Notes from the visit to a builder of hand-made sports cars. They want a belt-driven supercharger module for their 5.4 litre V8: compressor, charge cooling and the intake runners for both heads, as one unit. 4,000 a year.

**Output.** 1,600 kg/h of air at 0.7 bar boost and 6,500 engine rpm, and the same 0.7 bar from 3,000 rpm. On a 25 °C day, with coolant at 45 °C, the air leaves at 70 °C or less. Below 2,500 rpm the car cruises without boost. There the unit's drag must all but vanish on a 12 V signal of 5 A at most. Life: 2,000 boosted hours at a mean of 4,000 rpm.

**Room.** 780 mm long, 420 wide, 165 above the head faces; 33 kg. Between the first and last ports the valley is free for 100 mm below the head faces, 240 wide at the top and 160 at the bottom.

**It mates with**
- two level head faces, rows 270 mm apart, one 27 mm further back; four ports each, 50 x 34 mm at 106 mm pitch, M8 bolts
- plenum covers 83 mm above those faces, with 54 x 28 mm ovals at 99 mm pitch; 14 mm injectors
- an eight-rib PK belt from a 190 mm crank pulley, running 212 mm ahead of the first port. Our pulley's axis must lie 45 to 55 mm above the head faces. The belt pulls it toward the crank with 2,000 N
- a 72 mm throttle, a 45 mm bypass flap, two 63 mm charge hoses, 15 mm coolant hoses at 1.5 bar, and the engine's 19 mm breather line, which passes through our unit

Under the bonnet it sees -30 to 120 °C.

**Our side.** A mid-sized engine-parts maker: machining, presswork, foundry, forge, gear cutting, hardening, welding, brazing, plating, plastics and rubber moulding. Outside firms do grinding, balancing and special heat treatment, and catalogue parts are easy to get.

The designer's answer:

## What the engine asks of the compressor

A 90 mm pulley turns at 6,500 x 190/90 = 13,720 rpm. The engine draws 2.7 litres a turn. At 1.7 bar and 70 °C that is about 2.7 x 1.7 x 298/343 = 4.0 litres of outside air if the cylinders fill completely. I size for 0.8 bar, to have something in hand.

| Question | Options | Verdict |
|---|---|---|
| Compressor | Centrifugal | Boost goes with speed squared: 0.7 x (3,000/6,500)² = 0.15 bar at 3,000 rpm. Out |
| | Roots | No inner compression: 70 kJ per m³ against 57 ideal for a screw, so hotter air. Out |
| | **Twin screw** | Volume follows speed, with less heat |
| Drive | Pulley on a rotor shaft | The rotor needs 22,870 rpm, so a 54 mm pulley, and its axis lies 88 mm above the heads, where 55 is the limit. Out |
| | **Third shaft with step-up gears** | Puts the pulley 48 mm above the heads |
| Cooler | Above the compressor, both clear of the valley | 115 mm of barrels and 90 of core make 205 mm; 165 allowed. Out |
| | **In the valley** | Uses room that is free |
| Cruising | Bypass flap alone | Rotors, gears and seals keep turning. Out |
| | **Magnetic clutch, with the flap** | Only the pulley turns, with the clutch's armature and straps |

The module is drawn upside down, as it is built, so z points toward the engine.

## Two rotors that must not touch

The male has three lobes, the female five flutes, on axes 68 mm apart. They sweep an estimated 1.22 litres a turn of the male. Per engine turn that is 1.22 x 5/3 x 2.11 = 4.29 litres.

The barrels are 100 and 85 mm, and the tips clear them by 0.20 mm before coating. Rotors 40 K hotter than their barrels take 49.8 x 23e-6 x 40 = 0.05 mm of it; dowels, bores, bearings and belt pull take most of the rest. A tighter gap would seal better at low speed, but could rub.

Front bearings hold the rotors 0.15 mm from the bearing plate. Rear bearings slide against wave washers, with 0.55 mm left for growth.

The rotors are shrunk on steel shafts, 0.038 to 0.060 mm tight. At 120 °C aluminium outgrows steel by 25 x 11.5e-6 x 100 = 0.029 mm, so at least 0.009 mm remains at rest. Spin takes more of it, and a knurled band on each shaft then drives the rotor.

## Three gears in two planes

The input and female axes are only 42 mm apart, and their 50-tooth wheels are 88 mm across. The wheels therefore stand in separate planes, and one 41 mm wide pinion of 30 teeth meets both. Module 1.5 at 28.07° helix gives 68 mm centres. The female's wheel sits on a keyless taper, so it can be turned until the lobes' gaps are even.

## Belt pull close to a bearing

The input shaft's bearings are 70 mm apart, and the belt runs 129.5 mm ahead of the rear one. The front one carries 2,000 x 129.5/70 = 3.7 kN, so it is a roller bearing, set in a snout that reaches inside the clutch coil.

Shaft torque is about 1.22e-3 x 80,000/(2π) x 5/3 = 26 N·m; I allow 40 for losses. At friction 0.2 and 55 mm mean radius the magnet must press with 40/(0.2 x 0.055) = 3.6 kN. Four flux crossings share that pull. Three leaf straps carry the torque and draw the armature back 0.4 mm.

## Hanging the unit from its manifolds

Four lugs on the rotor housing sit on ears of the two manifolds, 185 mm apart lengthwise. The belt presses the front pair down with 2,000 x 431.5/185 = 4.7 kN and lifts the rear pair with 2.7 kN, or 1.3 kN for each M8 screw. Their preload is several times that, but whether the cast ears, lugs and gear case stand the pull for life is still to be worked out.

## Cooling in the valley

Air leaves through a V-shaped port, turns in a curved tank and passes lengthwise through six finned layers, 9 mm high. Coolant crosses in five layers of 4 mm. The side tanks step inward as the valley narrows. At 70% compressor efficiency the air arrives at about 95 °C, so the core must remove (95 - 70)/(95 - 45) = 50% of the possible difference. The cooler's rear foot is clamped sideways through an 11 mm hole for an M8 screw, which takes up welding distortion.

## Making 4,000 a year

| Pieces | Material | Process and what it asks |
|---|---|---|
| Housing, plate, gear case, inlet | A356 | Die cast by gravity, milled, bored; draft, stock on faces, one set-up for related seats |
| Manifolds, tanks, rear duct | A356 | Cast, with sand cores for the closed passages; open mouths, weld lands |
| Rotors | A356, T6 | Cast, treated, milled, coated; wide concave radii |
| Shafts, gears | 16MnCr5 | Turned or hobbed, case-hardened, seats and gear teeth ground; centres at both ends |
| Pulley; clutch rotor | C45; S235 | Forged, turned; low-carbon steel for the flux |
| Armature; straps | S235; spring steel | Cut from plate and machined; stamped |
| Centre bolt, washer | 42CrMo4, C45 | Turned |
| Coolant fittings; hose stubs | Brass; 6061-T6 | Turned from bar |
| Core | 3003, clad sheets | Sheared, folded, furnace-brazed |
| Gasket | FKM | Stamped |

Bearings, seals, circlips, shims, coil, sensor, connectors, screws and dowels are bought.

## Order of assembly

1. Braze the core; weld on its tanks and duct.
2. Shrink the rotors on their shafts and balance them. Mesh them into the bearing plate, fit bearings and gears, and set the timing.
3. Slide this group into the housing; add the inlet.
4. Build the gear case with the input shaft, bring its wheel into mesh from the side, and screw it on.
5. Fit coil, clutch rotor and pulley; set the gap by shim.
6. Screw on the manifolds, then the cooler, whose side tanks cover the rear manifold screws.
7. Add fittings, sensor and wiring.

## Check against the brief

| Target | Verdict |
|---|---|
| 1,600 kg/h | To be tested. Swept: 1.22e-3 x 22,870 x 60 x 1.2 = 2,010 kg/h, so 80% must arrive |
| 0.7 bar from 3,000 rpm | To be tested, and the least certain: 4.29 litres swept for up to 4.0 needed, and the tip gap leaks most at low speed. Up to 93% must arrive, so the leakage must be calculated before release, and longer rotors drawn if it is too great |
| Air at 70 °C | To be tested |
| Drag gone below 2,500 rpm | Met: the pulley bearing's friction is about 0.5 x 0.0024 x 2,000 x 0.035 = 0.08 N·m plus its seals', against 26 when driven. It idles at 5,280 rpm, limit 6,300. The controller must keep the clutch shut above 2,700 engine rpm. Should the coil lose its current at full speed, the bearing would idle at 13,720 rpm and could break up, so the controller must sense this and hold the engine below 2,700, which is to be agreed with the engine's builder and tried before release |
| 5 A | Not shown at 12 V, as no room is left for the coil's tolerance: its order must set 3 Ω at 20 °C as the least. Nominally it draws 48 W/12 V = 4 A at 20 °C, but 4.98 A at -30 °C, where copper has a fifth less resistance. At a charging engine's 14 V that would be 5.8 A, so the controller must pulse the coil there, on for 12/14 = 86% of the time, which keeps the mean at 12 V. The controller is the car's, so this is to be agreed with the engine's builder. Whether the magnet reaches 3.6 kN when hot is to be tested |
| 2,000 hours | To be tested. By its catalogue rating the roller bearing lasts about 3,900 hours at 6,000 rpm, so 3,900 x 6,000/8,440 = 2,770 at the mean speed; gears and rotor bearings are unproven, their lives at these loads and speeds have yet to be calculated, and the rotor seals run at π x 0.025 x 22,870/60 = 29.9 m/s, with a rating of 30 |
| 780 x 420 mm, 165 above heads | Met: 702 x 378, 147 |
| Valley | Met between the ports: 90 mm deep; 213 wide at the coolant fittings, where 231 is free. Behind the ports the conduit hangs 116 mm below the head faces; that loop is empty, and before release it must be cut off where the sensor's wires enter. The rear duct hangs there too, and room for it is to be agreed |
| 33 kg | Met: 28.9 |
| Ports, plenums, belt, hoses, flanges | Missed for the breather. The rest is met: drawn to the given sizes; pulley axis at 48 mm. The breather's way narrows to 8 mm inside the gear case, (8/15)² = 28% of its stubs' area. Before release it must be made 15 mm throughout, which thickens the gear case there and needs another way in for the drill than the locating pin's 12 mm hole; its flow is then to be tested |
| -30 to 120 °C, coolant at 1.5 bar | To be tested. The front rotor bearings' seats can be 0.05 mm loose when hot, the input shaft's front one as much and its rear one 0.08; tighter ones would pinch when cold. Unless a sum shows that rotors and gears can take this play, the seats need steel liners. The pulley's NBR buffers must become HNBR, as NBR ages fast above 100 °C |

Other weak spots:
- The pinion's teeth run at 61 m/s, too fast for flanks left as hardened, so all three gears are ground. That must be bought outside, like balancing and the rotors' T6 treatment.
- The heavier castings may hide small voids until the first pours prove them.
- The barrels are bored half from each end, in two set-ups, so a small step can remain where the halves meet. The rotors are ball-milled, which is slow; the machine hours for 8,000 a year are to be reckoned before release.
- Many machined edges are left square and need deburring by hand.
- The centre bolt has a plain right-hand thread and relies on thread lock; the clutch drives through a keyed taper, not through the bolt.
- The model still has the conduit's empty loop, the breather's 8 mm narrowing and the NBR buffers; none of these changes is made yet.

design.py (build123d, millimetres) builds the pieces and their assembly, and ends with product, the parts list, where each made piece names the folder of its shop programs. Its other words: bodies: what moves as one, the first standing still; joins: how the copies of a body hold; joints: a tree, each at 0 in the pose drawn; stops: copies that meet at the end of a range; couples: gears, screws, belts and cables; springs: their two ends; cables: drawn only; order: each copy with the way it comes from, and how far; show: about six seconds of the product at work; slack: loose by nature, but captive; part_of: the larger machine; in_place: wound, tied or threaded where it sits; yearly: how many are made in a year; spec: the ratings, loads, sizes and flows of such a product; tolerances: datums, sizes and fits that matter, by piece. Part 1 of 3:

FILE: design.py
"""Twin-screw supercharger module for a V8: clutch, compressor, charge cooler and two manifolds, lying upside down."""
import cmath
import math
from functools import cache

from build123d import *


DRAFT = 1
PITCH = {5: 0.8, 6: 1, 8: 1.25, 12: 1.5, 14: 1.5, 18: 1.5}
TAP_DRILL = {5: 4.2, 6: 5, 8: 6.8, 12: 10.5, 14: 12.5, 18: 16.5}
CLEAR = {5: 5.5, 6: 6.6, 8: 9}  # ISO 273
M5_BLIND, M6_BLIND = (5, 9), (6, 11)  # thread, depth
DOWEL_D, DOWEL_TIGHT, DOWEL_SLIP, DOWEL_L, DOWEL_DEPTH = 6, 5.975, 6.02, 16, 9  # ISO 2338, pressed into one casting and free in the next
UP = (Align.CENTER, Align.CENTER, Align.MIN)


def polar(r, angle, centre=(0, 0)):
    return centre[0] + r * math.cos(math.radians(angle)), centre[1] + r * math.sin(math.radians(angle))


# Shaft axes (y, z) and joint faces (x); the faces take a liquid sealant
CENTRES, NOSE_ANGLE = 68, 36
MALE = (-41, 59)
FEMALE, NOSE = polar(CENTRES, 0, MALE), polar(CENTRES, NOSE_ANGLE, MALE)
ROTOR_AXES, ROTOR_Z = (MALE, FEMALE), MALE[1]
NOSE_X, CASE_X, EAR_X = -142, -85, -33
PLATE_X, FRONT_X, REAR_X, INLET_X = -21, 9, 245, 335
PLATE_T = FRONT_X - PLATE_X

# Rotors, 1.22 litres a turn of the male
MALE_LOBES, FEMALE_LOBES, MALE_WRAP = 3, 5, -240
MALE_R, FEMALE_R, CREST_R, ROTOR_L = 50, 42.5, 4, 235.3
TIP_GAP, ROTOR_GAP, END_GAP, SHRINK_FIT = 0.2, 0.12, 0.15, 0.06  # the gaps are cold and uncoated, and leave room for rotors 40 K hotter than their barrels
FEMALE_WRAP = -MALE_WRAP * MALE_LOBES / FEMALE_LOBES
MALE_TRIM, FEMALE_TRIM, TRIM_DEPTH = (36, 8), (20, 5), 6  # place and size of a hole in each lobe's ends; some are deepened to balance rotor and shaft to ISO 21940 G2.5
SHAFT_D, JOURNAL_D = 25, 20
KNURL_X = (FRONT_X + 3, FRONT_X + 33)  # this band of the shaft drives the rotor when heat eases the shrink fit

# Helical gears: one wide pinion on the male rotor meshes with the female's wheel and the input wheel
# Each has its rotor's hand and nearly its lead, so end play hardly shifts the timing, and the pinion's thrust offsets the air's
MODULE, PINION_TEETH, WHEEL_TEETH, BACKLASH = 1.5, 30, 50, 0.06  # the flanks are ground to ISO 1328 grade 5 after hardening
HELIX = math.degrees(math.acos(MODULE * (PINION_TEETH + WHEEL_TEETH) / 2 / CENTRES))
HUB_D, HUB_L, GEAR_BORE, WHEEL_W, PINION_W = 33, 9, JOURNAL_D + 0.02, 14, 41
TAPER, TIMING_BORE, TIMING_TIGHT = 1 / 10, 19.9, 0.02  # the female's wheel has no key: it is turned until the lobes' gaps are even, then drawn up its taper to the shim
GEAR_WASHER = (8.4, 23, 4)  # DIN 6340
KEY_W, KEY_DEPTH, KEYWAY_DEPTH, KEY_L = 6, 3.5, 2.8, 18  # DIN 6885

# Bearings and seals
SEAT_X, SEAL_X, TAIL_SEAT_X, INPUT_SEAT_X, NOSE_SEAT_X, NOSE_SEAL_X = -1, 6.5, REAR_X + 1, -91, -145, -169
ROTOR_BEARING, TAIL_BEARING, PULLEY_BEARING = (20, 47, 14), (15, 32, 9), (35, 72, 27)  # 6204, 6002, 3207
INPUT_BEARING, LOCATING_BEARING = (25, 52, 15), (25, 62, 17)  # NJ205 for the belt's pull, 6305 for the wheel's thrust
ROTOR_SEAT_D, INPUT_SEAT_D, LOCATING_SEAT_D, PULLEY_SEAT_D = 46.975, 51.96, 61.975, 71.975  # tight, as aluminium outgrows the rings
SEAL, SEAL_STOP_D, SEAL_TRACK_D, LEAD_IN, SNUG = (25, 40, 7), 37, 24.95, 0.8, 0.01  # DIN 3760; journals are tight by the last
SHIM_T = 0.5  # DIN 988, picked at assembly: they set the rotors' end gap and end play, the timing wheel's grip and the clutch's gap
WAVE_WASHER, WAVE_H, O_RING, O_RING_GROOVE, TAIL_VENT = (26.4, 31.6, 0.4), 1.6, (32, 1.5), (34.4, 2), 3  # the rear bearings slide, sprung forward and kept from creeping
SHAFT_END_X, O_RING_X = TAIL_SEAT_X + TAIL_BEARING[2], TAIL_SEAT_X + TAIL_BEARING[2] / 2
TAIL_SEAT, TAIL_BOSS_L = (TAIL_BEARING[1] + 0.01, SHAFT_END_X + WAVE_H + SHIM_T - REAR_X), 17
CIRCLIPS = {47: (1.75, 4.4, 49.5, 1.85), 62: (2, 5.5, 65, 2.15), 72: (2.5, 6.4, 75, 2.65)}  # DIN 472: thickness, width; the groove's diameter and width
SHIM_X, NOSE_SEAT_END = SEAT_X - ROTOR_BEARING[2], NOSE_SEAT_X - INPUT_BEARING[2]
GEAR_X, INPUT_GEAR_X = SHIM_X - SHIM_T - HUB_L, INPUT_SEAT_X + LOCATING_BEARING[2] + HUB_L
MALE_END_X, FEMALE_END_X, INPUT_END_X = GEAR_X - PINION_W + 1, GEAR_X - WHEEL_W + 1, INPUT_GEAR_X + WHEEL_W - 1
GEAR_THREAD, BOLT_THREAD, BOLT_RELIEF, CENTRE_LIP, CENTRE_D = (8, 20), (12, 34), (12.5, 10), 1.5, 4

# Pulley and clutch; the clutch is shut above 5,700 rpm of the pulley, so its bearing idles below its limit of 6,300
GROOVES, GROOVE_PITCH, GROOVE_ANGLE, GROOVE_DEPTH, FIRST_GROOVE_X = 8, 3.56, 40, 3.3, -224.5  # ISO 9982 PK
PULLEY_R, PULLEY_X, PULLEY_SEAT_X, FLANGE_R, FLANGE_T = 45, -234, -200.5, 60.5, 3.5
CLUTCH_R, CLUTCH_X, CLUTCH_REAR_X = 71, -182, -146.5
CLUTCH_WEB, CLUTCH_BORE, CLUTCH_GAP, CLUTCH_TAPER_D, CLUTCH_HUB_X, INNER_POLE_X = 5, 22, 0.4, 24.9, -172, -152  # the bolt draws the hub up a taper
CHANNEL, CLUTCH_INNER_R, FLUX_RINGS, FLUX_W = (46, 66), 39, (48, 64), 3  # four poles of about equal area
ARMATURE_R, ARMATURE_BORE_R, ARMATURE_T, ARMATURE_SLOT_R = 70, CLUTCH_INNER_R, 6, 56
STRAP_T, STRAP_W, STRAP_SET = 0.8, 15, 3  # a strap is set by so many degrees before its rivets pull it flat
ARMATURE_X = CLUTCH_X - CLUTCH_GAP - ARMATURE_T
FLANGE_X = ARMATURE_X - STRAP_T - FLANGE_T
RIVET_R, RIVET_HOLE, RIVET_POCKET, SCALLOP_R, STOP_HOLE = 53, 5.1, (10, 3.5), 11, 6
SCALLOP_ANGLES, RIVET_ANGLES, STOP_ANGLES = ([first + 120 * k for k in range(3)] for first in (35, 90, 119))
SCALLOP_CENTRE_R = PULLEY_R + 1.5 + SCALLOP_R
STRAP_SPAN = math.dist(polar(RIVET_R, SCALLOP_ANGLES[0]), polar(RIVET_R, RIVET_ANGLES[0]))
STRAP_RELIEF, RELIEF_R, RELIEF_DEPTH = (30, 36, 8), 43, 0.5  # across, along, corner; a set strap bows into it, clear of the armature between its rivets
RELIEF_PLACES = [Rot(Z=(a + b) / 2) * Pos(X=RELIEF_R) for a, b in zip(SCALLOP_ANGLES, RIVET_ANGLES)]
WASHER_X, WASHER_T = PULLEY_SEAT_X - PULLEY_BEARING[2], 7.5
INPUT_TIP_X, CLUTCH_KEY_X, CLUTCH_KEY_D = WASHER_X + 2, CLUTCH_HUB_X - 2 - KEY_L / 2, 23
SNOUT_D, SNOUT_X, COIL_FLANGE_T, COIL_SCREWS = 66, NOSE_SEAL_X - 0.5, 3, [polar(40, angle, NOSE) for angle in (90, 210, 330)]  # the snout brings a bearing close to the belt

# Gear case and bearing plate: outlines are belts round circles (y, z, r)
SHOULDER, BARREL_R, BAND_R, BOSS_R = (-36, 72, 60), 51.5, 55.5, 9
WALL, WHEEL_ROOM_R = 6, 46
LONG_SCREWS, SIDE_SCREW = [(-76, 9), (8, 9), (70, 9)], (-80, 110)
SIDE_BOSS, SIDE_THREAD, EAR_R, PLATE_EAR_T = (*SIDE_SCREW, BOSS_R + 1.5), (8, 19), 10, 14
EAR_SCREWS = [polar(59, 126, NOSE), polar(59, 54, NOSE), (92, 118)]
PLATE_SCREWS, CASE_DOWELS, HOUSING_DOWELS = [(-33, 119), (46, 109)], [(89, 34), (72, 131)], [(-62, 112), (67, 28)]
CASE_OUTLINE = [(*MALE, 57.5), (*LONG_SCREWS[0], BOSS_R), (*LONG_SCREWS[2], BOSS_R), (69, ROTOR_Z, 14), (66, 106, 14), SHOULDER]
HORN, HORN_X, PIN_D, PIN_TIGHT, PIN_L, PIN_DEPTH = (-74, 87.5), -161.5, 12, 11.96, 45, 18
DOME, DOME_X, SIDE_PAD_X, EJECTOR_X = [(-43, 50, 37), (-12, 45, 28), (-72, 82, 9)], -104, -38, -27.5
SIDE_STUB, FRONT_STUB = (-129.5, -89, HORN[1]), (-112, -69, 40)
STUB_D, STUB_IN, STUB_BORE, STUB_DRILLED = 19, 12, 15, 16
HORN_VENT_D, VENT_D, VENT_FOOT, BREATHER_D = 10, 8, (-95, -72, 20), 2  # the engine's vent runs from stub to stub; the oil room only breathes into it, far above the oil
TUBE_X, TUBE_R, TUBE_BORE = INPUT_GEAR_X - 2.5, 38, 55
OIL_PLUG, OIL_PLUG_D, OIL_PLUG_DEPTH = (-100, 68, 112), 14, 16  # in use the oil is filled to this hole's edge, which is level with the lowest rollers
CLIP_X, CLIP_ANGLE, CLIP_R, CLIP_SEAT_D = -100, 143, 56, 18
LEAD_D, LEAD_R, LEAD_ANGLE = 5, 59, 157
CASE_BALLS = [(-124, NOSE, 139, BARREL_R - 1.7), (-108, NOSE, 90, BARREL_R - 0.4)]  # x, axis, angle, radius
BALL_D, BALL_TIGHT, BALL_SINK, BALL_DEPTH = 6, 0.05, 1.5, 9  # drilled oil ways, shut by pressed balls; the short ones end in the oil room
CASE_BALL_DEPTHS = (BALL_DEPTH, 27)  # the deep one lets the sump's oil in between the input bearings
PLATE_BALL = (-9, SHOULDER[:2], 124, SHOULDER[2] - 0.5)
POST, POST_PAD, POST_Z, POST_H = (-2, -37), (-2, 12), 148, 22
PLATE_FLOOR_X, PLATE_SEAT_X, PLATE_SEAT_D = 1, 2, 11
END_PORT, END_PORT_DEPTH = [(-34, 87), (-22, 81), (-15, 72), (-4, 78), (7, 68), (14, 79), (26, 83), (29, 100), (-34, 106)], 4  # empties each pocket to its end
SEAL_VENTS, SEAL_VENT_W, SEAL_VENT_DEPTH = [(MALE, polar(38, -38, MALE)), (FEMALE, polar(31, -133, FEMALE))], 4, 1  # lead what leaks to the seals back to the suction side

# Rotor housing and inlet
RIB_TOP, RIB_DEPTH, RIB_PITCH, FLANGE_W = 7.5, 3, 16, 17
INLET_SCREWS = [LONG_SCREWS[0], LONG_SCREWS[2], (64, 106), (-76, 109)]
HOUSING_OUTLINE = [*CASE_OUTLINE[:4], (*INLET_SCREWS[2], 11), (*INLET_SCREWS[3], 11)]
CHEST_X, CHEST_W, MOUTH_X, MOUTH_W, CORNER_R = 101, 168, (27, 95), 122, 6
DISCHARGE = [(FRONT_X - 5, 34), (FRONT_X - 5, -50), (30, -53), (94, -2)]
TANK_SCREWS, TANK_THREAD = [(x, y) for x in (18.5, 89) for y in (-75.5, 75.5)], (8, 17)
INLET_FLANGE_W, INLET_SEAT_X, INLET_SEAT_D, THROTTLE, THROTTLE_D = 12, REAR_X + 11, 15, (-7, 59), 72
WINDOW_ENDS, WINDOW_FLARE = (110, 40), 20  # the inlet's window is as wide as the barrels, and leaves the male's and the female's flutes at these angles, when they are full
THROTTLE_SCREWS = [(THROTTLE[0] + y, THROTTLE[1] + z) for y in (-38, 38) for z in (-32, 32)]
BYPASS, BYPASS_D, BYPASS_FACE = (294, THROTTLE[0], 3), 45, 80  # the engine's flap bolts on here, and leads the air past the rotors to the plenums
BYPASS_SCREWS = [(BYPASS[0] + x, BYPASS[1] + y, BYPASS[2]) for x in (-25, 25) for y in (-25, 25)]
BYPASS_BOSS = (6, 17)  # radius and height; it keeps each of these holes blind
STAY, STAY_T, FOOT_T, STAY_HOLE, STAY_SEAT_D = (322, 10, 124), 14, 7, 11, 24  # the cooler's rear foot is clamped sideways to a post, wherever welding has left it
CONDUIT_D, CONDUIT_PITCH, CONDUIT_WALL = 10, 3, 0.6
CONDUIT_SEAT, HARNESS_PLUG, PLUG_ENTRY = (327, -33, 100.5), (296, -27, 122), 8
CONDUIT_WAY = [(374, 8, 228), (371, -22, 243.5), (370, -58, 257.5), (370, -89, 248), (370, -101, 215), (370, -91.5, 174), (368, -80, 149), (355, -57, 121)]

# Charge cooler
CORE_X, CORE_L, CORE_W, CORE_Z = 108, 199, 131, 143
AIR_LAYERS, AIR_H, WATER_H = 6, 9, 4
SHEET_T, COVER_T, AIR_BAR_W, WATER_BAR_W = 1, 3, 5, 8
FIN_T, FIN_PITCH, AIR_FINS, WATER_FINS = 0.2, 1.5, 81, 122
LAYER = AIR_H + WATER_H + 2 * SHEET_T
CORE_H = 2 * COVER_T + (AIR_LAYERS - 1) * LAYER + AIR_H
CORE_TOP, CORE_END = CORE_Z + CORE_H, CORE_X + CORE_L
TANK_Z, TANK_R, TANK_BEND_X, TANK_RIB_Y = 133, 82, 102, 29
TANK_SEAT_D, TANK_SEAT_Z = 17, CORE_Z - 1  # the screws' heads bear on spot faces, clear of the wall's fillet
TANK_WALL, GASKET_T, GASKET_STOP = 4, 1.5, (8.1, 14, 1.2)  # the screws clamp through steel rings that leave the gasket 20% squeezed
GASKET_HOLE, CHEST_Z = GASKET_STOP[1] + 0.2, TANK_Z - GASKET_STOP[2]
SIDE_STEPS = [(0, CORE_Z), (27, 144), (38, 151), (38, 167), (18, 181), (17.5, 212.5), (4, 232), (0, CORE_TOP)]  # (out from the core, z)
FITTING_X, FITTING_Y, FITTING_Z, FITTING_RING_T = 112.5, 92.5, 158, 1.5
FITTING_THREAD, FITTING_DRILLED, FITTING_SEAT_D, FITTING_BORE = (18, 16), 27, 25, 12  # DIN 3852 port
DUCT_ROWS = [(CORE_END, 0, 188, 0, 0, CORE_W, CORE_H, 5), (325, -1, 188.5, 0, 0, 128, 84, 12), (352, -11, 187, 10, 2, 108, 74, 22),
             (379, -27, 187, 36, 8, 84, 70, 29), (402, -50, 179, 68, 30, 68, 64, 29), (411, -78, 158, 88, 44, 62, 62, 30.5)]  # x, y, z, heading, dip, width, height, radius
FAR_ELBOW = (416, -92, 145, 45, 40, *DUCT_ROWS[-1][5:])  # turns the far hose past its manifold
SPIGOT_R, SPIGOT_L, DUCT_RIB_Y, DUCT_PAD = 31.5, 25, 44, (340, 0, CORE_TOP + 2.5)
SENSOR, SENSOR_SCREW_X, SENSOR_PORT = (353, -74, 197), -14, (12, 24)

# Manifolds
PORTS, PORT_PITCH, PORT_L, PORT_W = 4, 106, 50, 34
BANK_Y, BANK_OFFSET = 135, 27  # the far bank stands one connecting rod further back
HEAD_Z, PLENUM_Z, BRIDGE_T, TAB_T, RUNNER_WALL = 147, 64, 15, 11, 4
PORT_XS = [k * PORT_PITCH for k in range(PORTS)]
PLENUM_X, PLENUM_PITCH, PLENUM_L, PLENUM_W = 6, 99, 54, 28
PLENUM_XS = [PLENUM_X + k * PLENUM_PITCH for k in range(PORTS)]
HEAD_BOLTS, AIR_HOLE, AIR_HOLE_D = [(-40, 5), (66.5, 0), (159, 0), (251.5, 0), (358, 5)], (-39, -11.5), 16
BOLT_WAY_D, BOLT_SEAT_ZS = 14, [HEAD_Z - t + 1.5 for t in (TAB_T, BRIDGE_T, BRIDGE_T, BRIDGE_T, TAB_T)]  # bolt and socket reach each seat from the plenum side
POCKETS = [(47, 21), (146.5, 9), (171.5, 9), (271.5, 21)]  # middle, length
INJECTOR_OUT, INJECTOR_LEAN, INJECTOR_D, INJECTOR_DEPTH, INJECTOR_ROOM = 18.5, 15, 14, 17, (17, 40)  # for a 14 mm O-ring injector
LEGS = [(54, (-8, 8)), (152, (0,)), (264, (-8, 8))]  # middle, tapped holes
FOOT_OUT, FOOT_SEAT_Z, FOOT_SEAT_D, FOOT_THREAD = 47.5, 83, 9, 6
PLENUM_EAR, PLENUM_EAR_Z, PLENUM_EAR_T, RUNNER_PAD = (-54, -4), 72, 14, (-9, 79)
MOUNT_XS, MOUNT_IN, MOUNT_Z, MOUNT_T, MOUNT_SEAT_D, MOUNT_THREAD = (21, 206), 32, 88, 14, 19, (8, 24)  # at both ends of the housing
LUGS = [(x + (side > 0) * BANK_OFFSET, side * (BANK_Y - MOUNT_IN)) for side in (-1, 1) for x in MOUNT_XS]


# ---------------------------------------------------------------- modelling aids

def aft(axis, x=0, turn=0):
    """A place on an axis (y, z), with its z toward the rear."""
    return Pos(x, *axis) * Rot(X=turn) * Plane.YZ.location


def fore(axis, x=0, turn=0):
    """A place on an axis (y, z), with its z toward the pulley."""
    return aft(axis, x, turn) * Rot(X=180)


def radial(x, axis, angle, r):
    """A place on a barrel, with its z pointing outward and its x along the barrel."""
    return Pos(x, *polar(r, angle, axis)) * Rot(X=angle - 90)


def belt(circles, grow=0):
    """The face inside a belt that runs anticlockwise round circles (u, v, r)."""
    circles, runs = [(Vector(u, v), r + grow) for u, v, r in circles], []
    for (a, ra), (b, rb) in zip(circles, circles[1:] + circles[:1]):
        out = (b - a).normalized().rotate(Axis.Z, -math.degrees(math.acos((ra - rb) / (b - a).length)))
        runs.append((a + out * ra, b + out * rb))
    arcs = [Edge.make_tangent_arc(q, q - p, s) for (p, q), (s, _) in zip(runs, runs[1:] + runs[:1])]
    return Face(Wire([edge for run, arc in zip(runs, arcs) for edge in (Edge.make_line(*run), arc)]))


def oblong(us, vs, r):
    """The four circles of a belt with square sides."""
    return [(us[0], vs[0], r), (us[1], vs[0], r), (us[1], vs[1], r), (us[0], vs[1], r)]


def drafted(circles, x0, x1, grow=0, draft=DRAFT):
    """A belt outline, or one circle, drawn along x from x0 and shrinking by the draft toward x1."""
    less = abs(x1 - x0) * math.tan(math.radians(draft))
    if len(circles) == 1:
        y, z, r = circles[0]
        return Solid.make_cone(r + grow, r + grow - less, abs(x1 - x0), Plane((x0, y, z), z_dir=(x1 - x0, 0, 0)))
    return Solid.make_loft([Plane.YZ.offset(x) * belt(circles, g).outer_wire() for x, g in ((x0, grow), (x1, grow - less))], ruled=True)


def turned(outline):
    """A round piece from its half section (r, z)."""
    with BuildPart() as piece:
        with BuildSketch(Plane.XZ):
            Polygon(*outline, align=None)
        revolve(axis=Axis.Z)
    return piece.part


def ring(bore, outside, width):
    return turned([(bore / 2, 0), (outside / 2, 0), (outside / 2, width), (bore / 2, width)])


def hole(*steps):
    """The room of a stepped hole (d, depth) that enters at z = 0 and runs down."""
    tops = [0] + [depth for _, depth in steps]
    return turned([(0, 0), *[(d / 2, -z) for (d, depth), top in zip(steps, tops) for z in (top, depth)], (0, -tops[-1])])


def tapped(d, depth):
    """A thread, and its tap drill two pitches deeper."""
    return hole((d, depth), (TAP_DRILL[d], depth + 2 * PITCH[d]))


def spot_face(d, height):
    """The room over a seat at z = 0."""
    return Solid.make_cylinder(d / 2, height)


def lead_in(d, size=LEAD_IN):
    """The room of a chamfer on a hole that enters at z = 0."""
    return turned([(0, 0), (d / 2 + size, 0), (d / 2, -size), (0, -size)])


def seat(bearing, d, depth, shim=0):
    """A bearing seat with the groove for its circlip."""
    w, (groove, groove_w) = bearing[2] + shim, CIRCLIPS[bearing[1]][2:]
    return (d, depth - w - groove_w), (groove, depth - w), (d, depth)


def keyed_bore(d, key_d):
    with BuildSketch() as bore:
        Circle(d / 2)
        Rectangle(key_d / 2 + KEYWAY_DEPTH, KEY_W, align=(Align.MIN, Align.CENTER))
    return bore.sketch

def grid(plane, columns, rows, depth):
    """Drafted pockets between crossing ribs, about the plane's origin and along its z."""
    with BuildPart() as pockets:
        with BuildSketch():
            RectangleRounded(RIB_PITCH - 2.5, RIB_PITCH - 2.5, 2.5)
        extrude(amount=depth, taper=1.5)
    return [plane * place * pockets.part for place in GridLocations(RIB_PITCH, RIB_PITCH, columns, rows).locations]


def rounded(*corners, r):
    with BuildSketch() as outline:
        Polygon(*corners, align=None)
        fillet(outline.vertices(), r)
    return outline.sketch


def looking_down(x, y, z):
    return Plane((x, y, z), x_dir=(1, 0, 0), z_dir=(0, 0, -1))

# ---------------------------------------------------------------- rotors, shafts and gears

def lobe_points(male, stock=0):
    """Ends and middles of a lobe's arcs, as complex numbers: the female has round crests, straight flanks and round roots; the male is its mate."""
    lobes, steps, reach = (MALE_LOBES, 6, 0.945) if male else (FEMALE_LOBES, 2, 1)
    half, ratio, grow = math.pi / FEMALE_LOBES, FEMALE_LOBES / MALE_LOBES, stock - ROTOR_GAP
    crest, root = FEMALE_R - TIP_GAP + ROTOR_GAP - CREST_R, CENTRES - MALE_R + TIP_GAP - ROTOR_GAP
    root_r = (root * math.sin(half) - CREST_R) / (1 - math.sin(half))
    flank = reach * (crest - (root + root_r) * math.cos(half))
    female = [(crest + CREST_R * n, n) for n in (cmath.rect(1, k / steps * math.pi / 2) for k in range(steps))]
    female += [(complex(crest - flank * k / steps, CREST_R), 1j) for k in range(steps + 1)]
    rise = []
    for p, n in female:
        if male:  # the flanks touch when their normal passes through the pitch point
            along = (p / n).real
            roll = cmath.phase(p + n * (math.sqrt(max(along ** 2 + FEMALE_R ** 2 - abs(p) ** 2, 0)) - along))
            p, n = ((CENTRES - p * cmath.rect(1, -roll)) * cmath.rect(1, -roll * ratio)).conjugate(), (n * cmath.rect(1, -roll * (1 + ratio))).conjugate()
        rise.append(p + n * grow)
    apex = cmath.rect((CENTRES - root if male else root) + grow, math.pi / lobes)
    return [*rise, apex, *[p.conjugate() * cmath.rect(1, 2 * math.pi / lobes) for p in rise[::-1]]]


def rotor_section(male, stock=0):
    lobes, points = MALE_LOBES if male else FEMALE_LOBES, [Vector(p.real, p.imag) for p in lobe_points(male, stock)]
    arc = lambda a, b, c: Edge.make_three_point_arc(a, b, c) if (b - a).cross(c - a).length > 1e-6 else Edge.make_line(a, c)
    lobe = [arc(*points[k:k + 3]) for k in range(0, len(points) - 1, 2)]
    return Face(Wire([edge.rotate(Axis.Z, k * 360 / lobes) for k in range(lobes) for edge in lobe]))


def trim_holes(male):
    lobes, wrap, first, (r, d) = (MALE_LOBES, MALE_WRAP, 0.5, MALE_TRIM) if male else (FEMALE_LOBES, FEMALE_WRAP, 0, FEMALE_TRIM)
    ends = [(TRIM_DEPTH / 2, Rot(X=180)), (ROTOR_L - TRIM_DEPTH / 2, Pos(Z=ROTOR_L))]
    return [(Pos(polar(r, (first + k) * 360 / lobes + wrap * z / ROTOR_L)) * end, d, TRIM_DEPTH) for z, end in ends for k in range(lobes)]


def make_rotor(male):
    with BuildPart() as rotor:
        add(Solid.extrude_linear_with_rotation(rotor_section(male), (0, 0, 0), (0, 0, ROTOR_L), MALE_WRAP if male else FEMALE_WRAP))
        Hole(SHAFT_D / 2)
        add([place * hole((d, depth)) for place, d, depth in trim_holes(male)], mode=Mode.SUBTRACT)
    return rotor.part


def make_male_rotor():
    return make_rotor(True)


def make_female_rotor():
    return make_rotor(False)


def key_place(d, x):
    return Plane((d / 2 - KEY_DEPTH, 0, x), x_dir=(0, 0, 1), z_dir=(1, 0, 0)).location


def centre_hole(d):
    """The 60 degree centre on which a shaft is ground."""
    return turned([(0, 0), (d / 2, 0), (0, -d / 2 * math.sqrt(3))])


def make_shaft(outline, keys, bores):
    with BuildPart() as shaft:
        add(turned([(0, outline[0][1]), *outline, (0, outline[-1][1])]))
        for d, x in keys:
            with BuildSketch(Plane(key_place(d, x))):
                SlotOverall(KEY_L, KEY_W)
            extrude(amount=KEY_W, mode=Mode.SUBTRACT)
        add(bores, mode=Mode.SUBTRACT)
    return shaft.part


def screw_end(place):
    return [place * tapped(*GEAR_THREAD), place * centre_hole(GEAR_THREAD[0] + CENTRE_LIP)]


def timing_radius(x):
    """Of the timing wheel's bore."""
    return (TIMING_BORE + TAPER * (x - GEAR_X - HUB_L)) / 2


JOURNAL_R, ROTOR_SEAT_R, TAIL_JOURNAL_R, SHOULDER_X = (JOURNAL_D + SNUG) / 2, (SHAFT_D + SHRINK_FIT) / 2, (TAIL_BEARING[0] + SNUG) / 2, SEAT_X + SHIM_T
MALE_END = [(JOURNAL_R - 1, MALE_END_X), (JOURNAL_R, MALE_END_X + 1)]
FEMALE_END = [*[(timing_radius(x) + TIMING_TIGHT / 2, x) for x in (FEMALE_END_X, SHIM_X)], (JOURNAL_R, SHIM_X + 0.5)]
SHAFT_FRONT = [(JOURNAL_R, SHOULDER_X), (SHAFT_D / 2 - 0.5, SHOULDER_X), (SHAFT_D / 2, SHOULDER_X + 1), (SHAFT_D / 2, FRONT_X + 1), (ROTOR_SEAT_R, KNURL_X[0])]
SHAFT_REAR = [(ROTOR_SEAT_R, REAR_X - 3), (TAIL_JOURNAL_R + 2.5, TAIL_SEAT_X), (TAIL_JOURNAL_R, TAIL_SEAT_X), (TAIL_JOURNAL_R, SHAFT_END_X - 1), (TAIL_JOURNAL_R - 0.5, SHAFT_END_X)]
PINION_KEY = (JOURNAL_D, MALE_END_X + 2 + KEY_L / 2)


def make_rotor_shaft(end, keys):
    return make_shaft([*end, *SHAFT_FRONT, *SHAFT_REAR], keys, [*screw_end(Pos(Z=end[0][1]) * Rot(X=180)), Pos(Z=SHAFT_END_X) * centre_hole(CENTRE_D)])


def make_male_shaft():
    return make_rotor_shaft(MALE_END, [PINION_KEY])


def make_female_shaft():
    return make_rotor_shaft(FEMALE_END, [])


def clutch_taper(d):
    """The point (r, x) at which the clutch's taper has this diameter."""
    return d / 2, CLUTCH_HUB_X + (d - CLUTCH_TAPER_D) / TAPER


INPUT_R, ROLLER_SEAT_R, TIP_D, WHEEL_SEAT_X = (SHAFT_D + SNUG) / 2, SHAFT_D / 2 + SNUG, CLUTCH_BORE - 0.02, INPUT_GEAR_X - HUB_L - 0.5
INPUT_FRONT = [(TIP_D / 2 - 1, INPUT_TIP_X), (TIP_D / 2, INPUT_TIP_X + 1), clutch_taper(TIP_D), clutch_taper(SEAL_TRACK_D), (SEAL_TRACK_D / 2, NOSE_SEAT_END - 1),
               (ROLLER_SEAT_R, NOSE_SEAT_END - 0.5), (ROLLER_SEAT_R, NOSE_SEAT_X), (15, NOSE_SEAT_X)]  # the bearing's ring passes clear over the seal's track
INPUT_REAR = [(15, INPUT_SEAT_X), (INPUT_R, INPUT_SEAT_X), (INPUT_R, WHEEL_SEAT_X), (JOURNAL_D / 2, WHEEL_SEAT_X), (JOURNAL_D / 2, INPUT_END_X - 1), (JOURNAL_D / 2 - 1, INPUT_END_X)]
INPUT_KEYS = [(CLUTCH_KEY_D, CLUTCH_KEY_X), (JOURNAL_D, INPUT_END_X - 2 - KEY_L / 2)]


def make_input_shaft():
    bolt = [Pos(Z=INPUT_TIP_X) * Rot(X=180) * cut for cut in (tapped(*BOLT_THREAD), hole(BOLT_RELIEF), centre_hole(BOLT_RELIEF[0] + CENTRE_LIP))]
    return make_shaft([*INPUT_FRONT, *INPUT_REAR], INPUT_KEYS, [*bolt, *screw_end(Pos(Z=INPUT_END_X))])


def pitch_radius(teeth):
    return CENTRES * teeth / (PINION_TEETH + WHEEL_TEETH)


def gear_twist(teeth, helix, length):
    return math.degrees(length * math.tan(math.radians(helix)) / pitch_radius(teeth))


TIMING_TAPER = [(timing_radius(GEAR_X - z), z) for z in (-HUB_L, WHEEL_W)]


def make_gear(teeth, helix, width, taper=None):
    pitch, pressure = pitch_radius(teeth), math.atan(math.tan(math.radians(20)) / math.cos(math.radians(helix)))
    base, root, tip = pitch * math.cos(pressure), pitch - 1.25 * MODULE, pitch + MODULE
    involute = lambda r: math.tan(a := math.acos(min(base / r, 1))) - a
    half = lambda r: math.degrees(math.pi / 2 / teeth - BACKLASH / 2 / pitch + involute(pitch) - involute(r))
    flank = lambda side, radii: [Vector(*polar(r, side * half(r))) for r in radii]
    rise, fall = flank(-1, (root, pitch, tip)), flank(1, (tip, pitch, root))
    tooth = [Edge.make_three_point_arc(*rise), Edge.make_line(rise[-1], fall[0]), Edge.make_three_point_arc(*fall), Edge.make_line(fall[-1], rise[0].rotate(Axis.Z, 360 / teeth))]
    section = Face(Wire([edge.rotate(Axis.Z, k * 360 / teeth) for k in range(teeth) for edge in tooth]))
    with BuildPart() as gear:
        add(Solid.extrude_linear_with_rotation(section, (0, 0, 0), (0, 0, width), gear_twist(teeth, helix, width)))
        with Locations((0, 0, -HUB_L)):
            Cylinder(HUB_D / 2, HUB_L, align=UP)
        if taper:
            add(turned([(0, -HUB_L), *taper, (0, width)]), mode=Mode.SUBTRACT)
        else:
            extrude(keyed_bore(GEAR_BORE, GEAR_BORE), amount=width + 1, both=True, mode=Mode.SUBTRACT)
    return gear.part


def make_pinion():
    return make_gear(PINION_TEETH, -HELIX, PINION_W)


def make_gear_wheel():
    return make_gear(WHEEL_TEETH, HELIX, WHEEL_W)


def make_timing_wheel():
    return make_gear(WHEEL_TEETH, HELIX, WHEEL_W, TIMING_TAPER)


# ---------------------------------------------------------------- pulley and clutch

GROOVE_XS = [FIRST_GROOVE_X + k * GROOVE_PITCH for k in range(GROOVES)]
GROOVE_FLOOR = 0.7
GROOVE_MOUTH = GROOVE_FLOOR + 2 * GROOVE_DEPTH * math.tan(math.radians(GROOVE_ANGLE / 2))
PULLEY_OUTSIDE = [(39, PULLEY_X), (PULLEY_R + 1, PULLEY_X + 4.5), (PULLEY_R + 1, FIRST_GROOVE_X - 2.5), (PULLEY_R, FIRST_GROOVE_X - 2.5), (PULLEY_R, FLANGE_X - 1),
                  (PULLEY_R + 1, FLANGE_X - 1), (PULLEY_R + 1, FLANGE_X), (FLANGE_R, FLANGE_X), (FLANGE_R, FLANGE_X + FLANGE_T)]
PULLEY_SHOULDER_D = 66


def make_pulley():
    with BuildPart() as pulley:
        add(turned([(0, PULLEY_X), *PULLEY_OUTSIDE, (0, FLANGE_X + FLANGE_T)]))
        add(Pos(Z=PULLEY_X) * Rot(X=180) * hole(*seat(PULLEY_BEARING, PULLEY_SEAT_D, PULLEY_SEAT_X - PULLEY_X), (PULLEY_SHOULDER_D, 50)), mode=Mode.SUBTRACT)
        with BuildSketch(Plane.XZ):
            with Locations(*[(PULLEY_R, x) for x in GROOVE_XS]):
                Polygon((0, GROOVE_MOUTH / 2), (-GROOVE_DEPTH, GROOVE_FLOOR / 2), (-GROOVE_DEPTH, -GROOVE_FLOOR / 2), (0, -GROOVE_MOUTH / 2), align=None)
        revolve(axis=Axis.Z, mode=Mode.SUBTRACT)
        with BuildSketch(Plane.XY.offset(FLANGE_X - 1)):
            for angles, r, d in ((SCALLOP_ANGLES, SCALLOP_CENTRE_R, 2 * SCALLOP_R), (RIVET_ANGLES, RIVET_R, RIVET_HOLE), (STOP_ANGLES, RIVET_R, STOP_HOLE)):
                with Locations(*[polar(r, angle) for angle in angles]):
                    Circle(d / 2)
        extrude(amount=FLANGE_T + 1, mode=Mode.SUBTRACT)
    return pulley.part


ARMATURE_SLOTS = [(angle + start, sweep) for angle in SCALLOP_ANGLES for start, sweep in ((10, 69), (89, 21))]  # bridges stay at the rivets and the stops
FLUX_SLOTS = [(r, 60 * k + 30 * ring, 48) for ring, r in enumerate(FLUX_RINGS) for k in range(6)]
ARMATURE_OUTSIDE = [(ARMATURE_R - 4, 0), (ARMATURE_R, 3), (ARMATURE_R, ARMATURE_T)]


def arc_slot(r, start, sweep):
    with BuildSketch() as slot:
        SlotArc(Edge.make_circle(r, start_angle=start, end_angle=start + sweep), FLUX_W)
    return slot.sketch


def make_armature():
    with BuildPart() as armature:
        add(turned([(ARMATURE_BORE_R, 0), *ARMATURE_OUTSIDE, (ARMATURE_BORE_R, ARMATURE_T)]))
        for start, sweep in ARMATURE_SLOTS:  # the flux crosses the gap again beside these
            extrude(arc_slot(ARMATURE_SLOT_R, start, sweep), amount=ARMATURE_T, dir=(0, 0, 1), mode=Mode.SUBTRACT)
        with Locations(*[(*polar(RIVET_R, angle), ARMATURE_T) for angle in SCALLOP_ANGLES]):
            CounterBoreHole(RIVET_HOLE / 2, RIVET_POCKET[0] / 2, RIVET_POCKET[1])
        with Locations(*[polar(RIVET_R, angle) for angle in RIVET_ANGLES]):
            Hole(RIVET_POCKET[0] / 2)  # room for the heads of the pulley's rivets
        with BuildSketch():
            with Locations(*RELIEF_PLACES):
                RectangleRounded(*STRAP_RELIEF)
        extrude(amount=RELIEF_DEPTH, mode=Mode.SUBTRACT)
    return armature.part


def make_strap():
    with BuildPart() as strap:
        with BuildSketch():
            SlotCenterToCenter(STRAP_SPAN, STRAP_W)
            with GridLocations(STRAP_SPAN, 0, 2, 1):
                Circle(RIVET_HOLE / 2, mode=Mode.SUBTRACT)
        extrude(amount=STRAP_T)
    return strap.part


CLUTCH_SEAT_X, CHANNEL_X = PULLEY_SEAT_X + SHIM_T, CLUTCH_X + CLUTCH_WEB
CLUTCH_FRONT = [(PULLEY_BEARING[0] / 2 - 0.5, WASHER_X + 0.5), (PULLEY_BEARING[0] / 2, WASHER_X + 1.5), (PULLEY_BEARING[0] / 2, CLUTCH_SEAT_X), (22.5, CLUTCH_SEAT_X),
                (22.5, CLUTCH_X), (CLUTCH_R - 0.5, CLUTCH_X), (CLUTCH_R, CLUTCH_X + 0.5), (CLUTCH_R, CLUTCH_REAR_X)]
CLUTCH_INSIDE = [(CHANNEL[0] + 1, CLUTCH_REAR_X), (CHANNEL[0] + 1, INNER_POLE_X), (CLUTCH_INNER_R, INNER_POLE_X), (CLUTCH_INNER_R, CLUTCH_HUB_X),
                 clutch_taper(CLUTCH_TAPER_D), clutch_taper(CLUTCH_BORE)]


def make_clutch_rotor():
    with BuildPart() as rotor:
        add(turned([(CLUTCH_BORE / 2, WASHER_X + 0.5), *CLUTCH_FRONT, *CLUTCH_INSIDE]))
        add(Pos(Z=CHANNEL_X) * ring(2 * CHANNEL[0], 2 * CHANNEL[1], CLUTCH_REAR_X - CHANNEL_X), mode=Mode.SUBTRACT)
        for slot in FLUX_SLOTS:
            extrude(Pos(Z=CLUTCH_X) * arc_slot(*slot), amount=CLUTCH_WEB, dir=(0, 0, 1), mode=Mode.SUBTRACT)
        extrude(keyed_bore(CLUTCH_BORE - 1, CLUTCH_KEY_D), amount=WASHER_X, mode=Mode.SUBTRACT)
    return rotor.part


WASHER_BORE = 12.5
WASHER_OUTSIDE = [(23, 0), (23, 2), (27, 2), (27, WASHER_T - 0.5), (26.5, WASHER_T)]
BOLT_L, BOLT_AF, BOLT_FLANGE, BOLT_HEAD_H, BOLT_CENTRE = 40, 24, (17, 3), 10.5, (5, 4)
BOLT_WAIST = 18  # long and slim, so that it keeps its stretch as the joint settles; the thread takes a thread lock
BOLT_SHANK = [(5, -BOLT_L), (6, 1 - BOLT_L), (6, -BOLT_WAIST), (4.9, -BOLT_WAIST), (4.9, 0)]
BOLT_CHAMFER = [(11.5, BOLT_HEAD_H), (18, BOLT_HEAD_H - 3.75)]


def make_pulley_washer():
    return turned([(WASHER_BORE / 2, 0), *WASHER_OUTSIDE, (WASHER_BORE / 2, WASHER_T)])


def make_centre_bolt():
    r, t = BOLT_FLANGE
    with BuildPart() as bolt:
        add(turned([(0, -BOLT_L), *BOLT_SHANK, (r, 0), (r, t), (0, t)]))
        with BuildSketch(Plane.XY.offset(t)):
            RegularPolygon(BOLT_AF / 2, 6, major_radius=False)
        extrude(amount=BOLT_HEAD_H - t)
        add(turned([(0, -BOLT_L), (r + 1, -BOLT_L), *BOLT_CHAMFER[::-1], (0, BOLT_HEAD_H)]), mode=Mode.INTERSECT)
        add(Pos(Z=BOLT_HEAD_H) * hole(BOLT_CENTRE), mode=Mode.SUBTRACT)
    return bolt.part


# ---------------------------------------------------------------- gear case, bearing plate, housing, inlet

def ears(x0, x1):
    """The lugs for the short screws and the dowels, and the webs that tie them to the case."""
    a, b, c = [(*at, EAR_R) for at in EAR_SCREWS]
    return [drafted(circles, x0, x1) for circles in ([a, (-12, 125, 13)], [b, (40, 110, 12), (66, 92, 12), c], [(*CASE_DOWELS[0], 8), (66, 34, 12)])]

@cache
def gear_case_casting():
    horn = [(HORN[0] - 4, HORN[1] + 5, 9), (HORN[0] - 4, HORN[1] - 5, 9), (-25, HORN[1] - 5, 12), (-25, HORN[1] + 5, 12)]
    with BuildPart() as case:
        add(drafted(CASE_OUTLINE, PLATE_X, CASE_X))
        fillet(case.edges().group_by(Axis.X)[0], 5)
        add(drafted(DOME, CASE_X, DOME_X, draft=2))
        fillet(case.edges().group_by(Axis.X)[0], 4)
        add(drafted([(*FRONT_STUB[1:], 15.5)], CASE_X, FRONT_STUB[0], draft=4))
        add([drafted([(*at, BOSS_R - 0.3)], PLATE_X, CASE_X) for at in LONG_SCREWS])
        add(drafted([(*NOSE, BARREL_R)], PLATE_X, NOSE_X))
        add(drafted([(*NOSE, BAND_R)], PLATE_X, NOSE_X + 2) & drafted([(NOSE[0] + y, z, 4) for y, z in ((-23.5, 130), (23.5, 130), (23.5, 170), (-23.5, 170))], PLATE_X, NOSE_X))
        add([drafted([(*NOSE, BAND_R - 0.5)], PLATE_X, EAR_X), fore(NOSE, NOSE_X) * Solid.make_cylinder(SNOUT_D / 2, NOSE_X - SNOUT_X), *ears(PLATE_X, EAR_X), drafted([SIDE_BOSS], PLATE_X, CASE_X)])
        add(drafted([(*polar(CLIP_R - 6, CLIP_ANGLE, NOSE), 8)], CASE_X, CLIP_X - 9))
        add([drafted(horn, CASE_X + 5, -139), drafted([(*HORN, 13)], -139, -145, draft=30), drafted([(*HORN, 9.5)], -145, HORN_X)])
        add(Solid.make_cone(13, 13.6, 14, Plane(SIDE_STUB, z_dir=(0, 1, 0))))
        add([drafted([(-58, 101, 4), (-40, 102, 6)], CASE_X + 5, -117), drafted(oblong((-98, -90), (48, 73), 2), PLATE_X, SIDE_PAD_X)])  # the horn's gusset, and a pad on the side
        add(drafted(oblong((48, OIL_PLUG[1] - 1.5), (OIL_PLUG[2] - 9, OIL_PLUG[2] + 9), 4), PLATE_X, OIL_PLUG[0] - 13))
        add(drafted([(VENT_FOOT[1] + 4, VENT_FOOT[2] + 13, 13.7)], CASE_X + 3, VENT_FOOT[0] - 8))
        add([Pos(EJECTOR_X, y, z + r - 2) * Solid.make_cylinder(4, 2.4) for y, z, r in (*[(*at, EAR_R) for at in EAR_SCREWS], SIDE_BOSS)])
        with BuildPart(mode=Mode.SUBTRACT):  # the oil room
            add([drafted(CASE_OUTLINE, PLATE_X, CASE_X + WALL, -WALL), drafted([(*NOSE, WHEEL_ROOM_R)], PLATE_X, NOSE_X + 14, draft=0.6)])
            add([drafted([(-54, HORN[1], 8), (-22, HORN[1], 8)], CASE_X + WALL, -135), drafted([(-34, 45, 24), (-12, 45, 21.5), (-30, 84, 10)], CASE_X + WALL, DOME_X + WALL, draft=2)])
            for at in (*LONG_SCREWS, SIDE_SCREW):
                add(drafted([(*at, BOSS_R)], CASE_X, PLATE_X), mode=Mode.SUBTRACT)
            for at in EAR_SCREWS[:2]:
                add(drafted([(*at, BOSS_R)], EAR_X, PLATE_X), mode=Mode.SUBTRACT)
            add(drafted([(*FEMALE, WHEEL_ROOM_R + 0.6)], PLATE_X, CASE_X + WALL, draft=0.6))
            add(drafted([(*NOSE, TUBE_R)], NOSE_X, TUBE_X), mode=Mode.SUBTRACT)
            add(drafted([(*polar(WHEEL_ROOM_R - 4, CLIP_ANGLE, NOSE), 8)], NOSE_X, CLIP_X + 6), mode=Mode.SUBTRACT)  # keeps the clip's hole blind
        with BuildPart(mode=Mode.SUBTRACT):  # grid ribs
            add(grid(looking_down(-84, NOSE[0], 160), 6, 3, 20) + grid(looking_down(-54, -49, 136), 4, 3, 24))
            add([drafted([(*NOSE, BAND_R - RIB_DEPTH)], PLATE_X, NOSE_X), drafted([SHOULDER], PLATE_X, CASE_X - 5, -2)], mode=Mode.SUBTRACT)
    return case.part


def ball_hole(d, depth):
    r, sink = (d - BALL_TIGHT) / 2, d / 2 + BALL_SINK
    return turned([(0, 1), (sink + 1, 1), (r, r - sink), (r, -depth), (0, -depth)])


def make_gear_case():
    with BuildPart() as case:
        add(gear_case_casting())
        with BuildPart(mode=Mode.SUBTRACT):
            add(aft(NOSE, TUBE_X) * hole(*seat(LOCATING_BEARING, LOCATING_SEAT_D, TUBE_X - INPUT_SEAT_X), (TUBE_BORE, TUBE_X - NOSE_SEAT_X), (INPUT_SEAT_D, TUBE_X - NOSE_SEAT_END)))
            add([fore(NOSE, SNOUT_X) * cut for cut in (lead_in(SEAL[1]), hole((SEAL[1], NOSE_SEAL_DEPTH), (SEAL_STOP_D, NOSE_SEAT_END - SNOUT_X)))])
            add([fore(at, CASE_X) * hole((CLEAR[8], PLATE_X - CASE_X)) for at in (*LONG_SCREWS, SIDE_SCREW)])
            add([fore(at, EAR_X) * hole((d, PLATE_X - EAR_X)) for d, places in ((CLEAR[8], EAR_SCREWS), (DOWEL_SLIP, CASE_DOWELS)) for at in places])
            add([fore(at, NOSE_X) * tapped(*M5_BLIND) for at in COIL_SCREWS])
            add([OIL_PLACE * spot_face(OIL_PLUG_D + 8, 3), OIL_PLACE * hole((OIL_PLUG_D, OIL_PLUG_DEPTH))])
            add(fore(HORN, HORN_X) * hole((PIN_TIGHT, PIN_DEPTH), (HORN_VENT_D, HORN_VENT_L)))
            add([place * hole((STUB_D, STUB_IN), (STUB_BORE, STUB_DRILLED)) for place in STUB_PLACES])
            add([VENT_PLACE * ball_hole(VENT_D, UPRIGHT_VENT_L), STUB_PLACES[0] * hole(BREATHER)])
            add([radial(*ball) * ball_hole(BALL_D, depth) for ball, depth in zip(CASE_BALLS, CASE_BALL_DEPTHS)])
            add([CLIP_PLACE * spot_face(CLIP_SEAT_D, 3), CLIP_PLACE * tapped(*M5_BLIND)])
    return case.part


NOSE_SEAL_DEPTH, BREATHER = NOSE_SEAL_X + SEAL[2] - SNOUT_X, (BREATHER_D, CASE_X + WALL + 1 - FRONT_STUB[0])
HORN_VENT_L, UPRIGHT_VENT_L = VENT_FOOT[0] + 5 - HORN_X, HORN[1] + 5 - VENT_FOOT[2]
OIL_PLACE, VENT_PLACE = Pos(OIL_PLUG) * Rot(X=-90), Pos(VENT_FOOT) * Rot(X=180)
STUB_PLACES = [fore(FRONT_STUB[1:], FRONT_STUB[0]), Pos(SIDE_STUB) * Rot(X=90)]
STUB_OUTSIDE = [(STUB_D / 2 - 0.5, -STUB_IN), (STUB_D / 2 + 0.035, 1.5 - STUB_IN), (STUB_D / 2 + 0.035, 7.5), (10.5, 9), (10.5, 10.5), (8.5, 15)]


def make_hose_stub():
    return turned([(STUB_BORE / 2, -STUB_IN), *STUB_OUTSIDE, (STUB_BORE / 2, STUB_OUTSIDE[-1][1])])


@cache
def bearing_plate_casting():
    with BuildPart() as plate:
        add([drafted(CASE_OUTLINE, PLATE_X, FRONT_X), drafted([(*NOSE, BAND_R - 0.5)], PLATE_X, PLATE_X + 7), *ears(PLATE_X, PLATE_X + PLATE_EAR_T)])
        add(drafted([SIDE_BOSS], PLATE_X, FRONT_X))
        with BuildPart() as posts:  # the foundry's locating posts
            with BuildSketch(Plane.XY.offset(POST_Z - POST_H)):
                with Locations(POST):
                    Circle(7.3)
                with Locations(POST_PAD):
                    SlotOverall(29, 14.6, rotation=90)
            extrude(amount=POST_H, taper=2)
            fillet(posts.edges().group_by(Axis.Z)[-1], 1.5)
        for way in (180, 270):
            with BuildSketch(Plane(Pos(*POST, POST_Z) * Rot(Z=way) * Rot(X=90))):
                Polygon((0, -POST_H), (17, -POST_H), (5, -3), (0, -3), align=None)
            extrude(amount=1.5, both=True, taper=5)
        with BuildPart(mode=Mode.SUBTRACT):
            add(drafted(CASE_OUTLINE, PLATE_X, PLATE_FLOOR_X, -WALL))
            for at, r in ((MALE, 30), (FEMALE, 30), *[(at, BOSS_R) for at in (*LONG_SCREWS, SIDE_SCREW)]):
                add(drafted([(*at, r)], PLATE_FLOOR_X, PLATE_X), mode=Mode.SUBTRACT)
        extrude(Plane.YZ.offset(FRONT_X - END_PORT_DEPTH) * rounded(*END_PORT, r=2), amount=END_PORT_DEPTH, dir=(1, 0, 0), taper=-2, mode=Mode.SUBTRACT)
    return plate.part


def make_bearing_plate():
    with BuildPart() as plate:
        add(bearing_plate_casting())
        with BuildPart(mode=Mode.SUBTRACT):
            add([fore(at, PLATE_X) * hole(*seat(ROTOR_BEARING, ROTOR_SEAT_D, SEAT_X - PLATE_X, SHIM_T), (SEAL[1], SEAL_X - PLATE_X), (SHAFT_D + 1, PLATE_T)) for at in ROTOR_AXES])
            add([fore(at, SEAT_X) * lead_in(SEAL[1]) for at in ROTOR_AXES])
            with BuildSketch(Plane.YZ.offset(FRONT_X)):
                for ends in SEAL_VENTS:
                    add(belt([(*at, SEAL_VENT_W / 2) for at in ends]))
            extrude(amount=-SEAL_VENT_DEPTH)
            add([fore(at, PLATE_X) * hole((CLEAR[8], PLATE_T)) for at in LONG_SCREWS] + [fore(SIDE_SCREW, PLATE_X) * tapped(*SIDE_THREAD)])
            add([fore(at, PLATE_X) * hole((d, PLATE_EAR_T + 1)) for d, places in ((8, EAR_SCREWS), (DOWEL_TIGHT, CASE_DOWELS)) for at in places])
            add([fore(at, PLATE_X) * hole((PLATE_SEAT_D, PLATE_SEAT_X - PLATE_X), (CLEAR[6], PLATE_T)) for at in PLATE_SCREWS])
            add([fore(at, PLATE_FLOOR_X) * hole((DOWEL_SLIP, PLATE_T)) for at in HOUSING_DOWELS])
            add(radial(*PLATE_BALL) * ball_hole(BALL_D, BALL_DEPTH))
    return plate.part


def twin_bore(grow, x0, x1):
    with BuildPart() as twin:
        with BuildSketch(Plane.YZ.offset(x0)) as section:
            for at, r in ((MALE, MALE_R), (FEMALE, FEMALE_R)):
                with Locations(at):
                    Circle(r + grow)
            if grow > 0:
                fillet(section.vertices().filter_by_position(Axis.X, -10, 10), 12)
        extrude(amount=x1 - x0)
    return twin.part


@cache
def housing_casting():
    near, far, lean = FRONT_X + FLANGE_W, REAR_X - FLANGE_W, 1.2
    with BuildPart() as housing:
        extrude(Plane.YZ.offset(FRONT_X) * belt(HOUSING_OUTLINE), amount=REAR_X - FRONT_X)
        with BuildSketch(Plane.XZ):
            Polygon((near + lean, ROTOR_Z), (near, -10), (far, -10), (far - lean, ROTOR_Z), (far, 128), (near, 128), align=None)
        extrude(amount=120, both=True, mode=Mode.SUBTRACT)
        add(twin_bore(RIB_TOP, FRONT_X, REAR_X))
        with BuildPart():  # the discharge chest
            with BuildSketch(looking_down(FRONT_X, 0, CHEST_Z)):
                RectangleRounded(2 * (CHEST_X - FRONT_X), CHEST_W, CORNER_R)
            extrude(amount=CHEST_Z - ROTOR_Z, taper=-DRAFT)
            split(bisect_by=Plane.YZ.offset(FRONT_X))
        for x, y in LUGS:
            with BuildSketch(Plane.XY.offset(ROTOR_Z)):
                add(belt([(x, y, 10), (x, 0.6 * y, 11)]))
            extrude(amount=MOUNT_Z - 4 - ROTOR_Z, taper=1.5)
            add(Pos(x, y, MOUNT_Z - 4) * Solid.make_cone(9, 8.8, 4))
        with BuildPart(mode=Mode.SUBTRACT):
            with BuildSketch(looking_down(sum(MOUTH_X) / 2, 0, CHEST_Z)):
                RectangleRounded(MOUTH_X[1] - MOUTH_X[0], CHEST_W - 13, CORNER_R)
            extrude(amount=CHEST_Z - 84, taper=DRAFT)
            with Locations(*[(x, y, 80) for x, y in TANK_SCREWS]):
                Cone(BOSS_R + 3, BOSS_R + 2, CHEST_Z - 80, align=UP, mode=Mode.SUBTRACT)
            add(twin_bore(RIB_TOP - 1.5, FRONT_X, REAR_X), mode=Mode.SUBTRACT)
        with BuildSketch(Plane.XY.offset(ROTOR_Z + 20)) as port:  # V port: its edges follow the lobes' tips
            Polygon(*DISCHARGE, align=None)
            fillet(port.vertices(), 5)
        extrude(amount=MALE_R - 19, mode=Mode.SUBTRACT)
        extrude(split(port.sketch, Plane.YZ.offset(MOUTH_X[0] + 1), mode=Mode.PRIVATE), amount=MALE_R - 10, mode=Mode.SUBTRACT)
        floor = twin_bore(RIB_TOP - RIB_DEPTH, FRONT_X, REAR_X)
        for plane, count in ((looking_down(far - 14, -13, 122), 7), (Plane((far - 14, -13, -4)), 12)):  # grid ribs
            row = Part() + grid(plane, 1, 9, 40) - floor
            add([Pos(X=-k * RIB_PITCH) * row for k in range(count)], mode=Mode.SUBTRACT)
    return housing.part
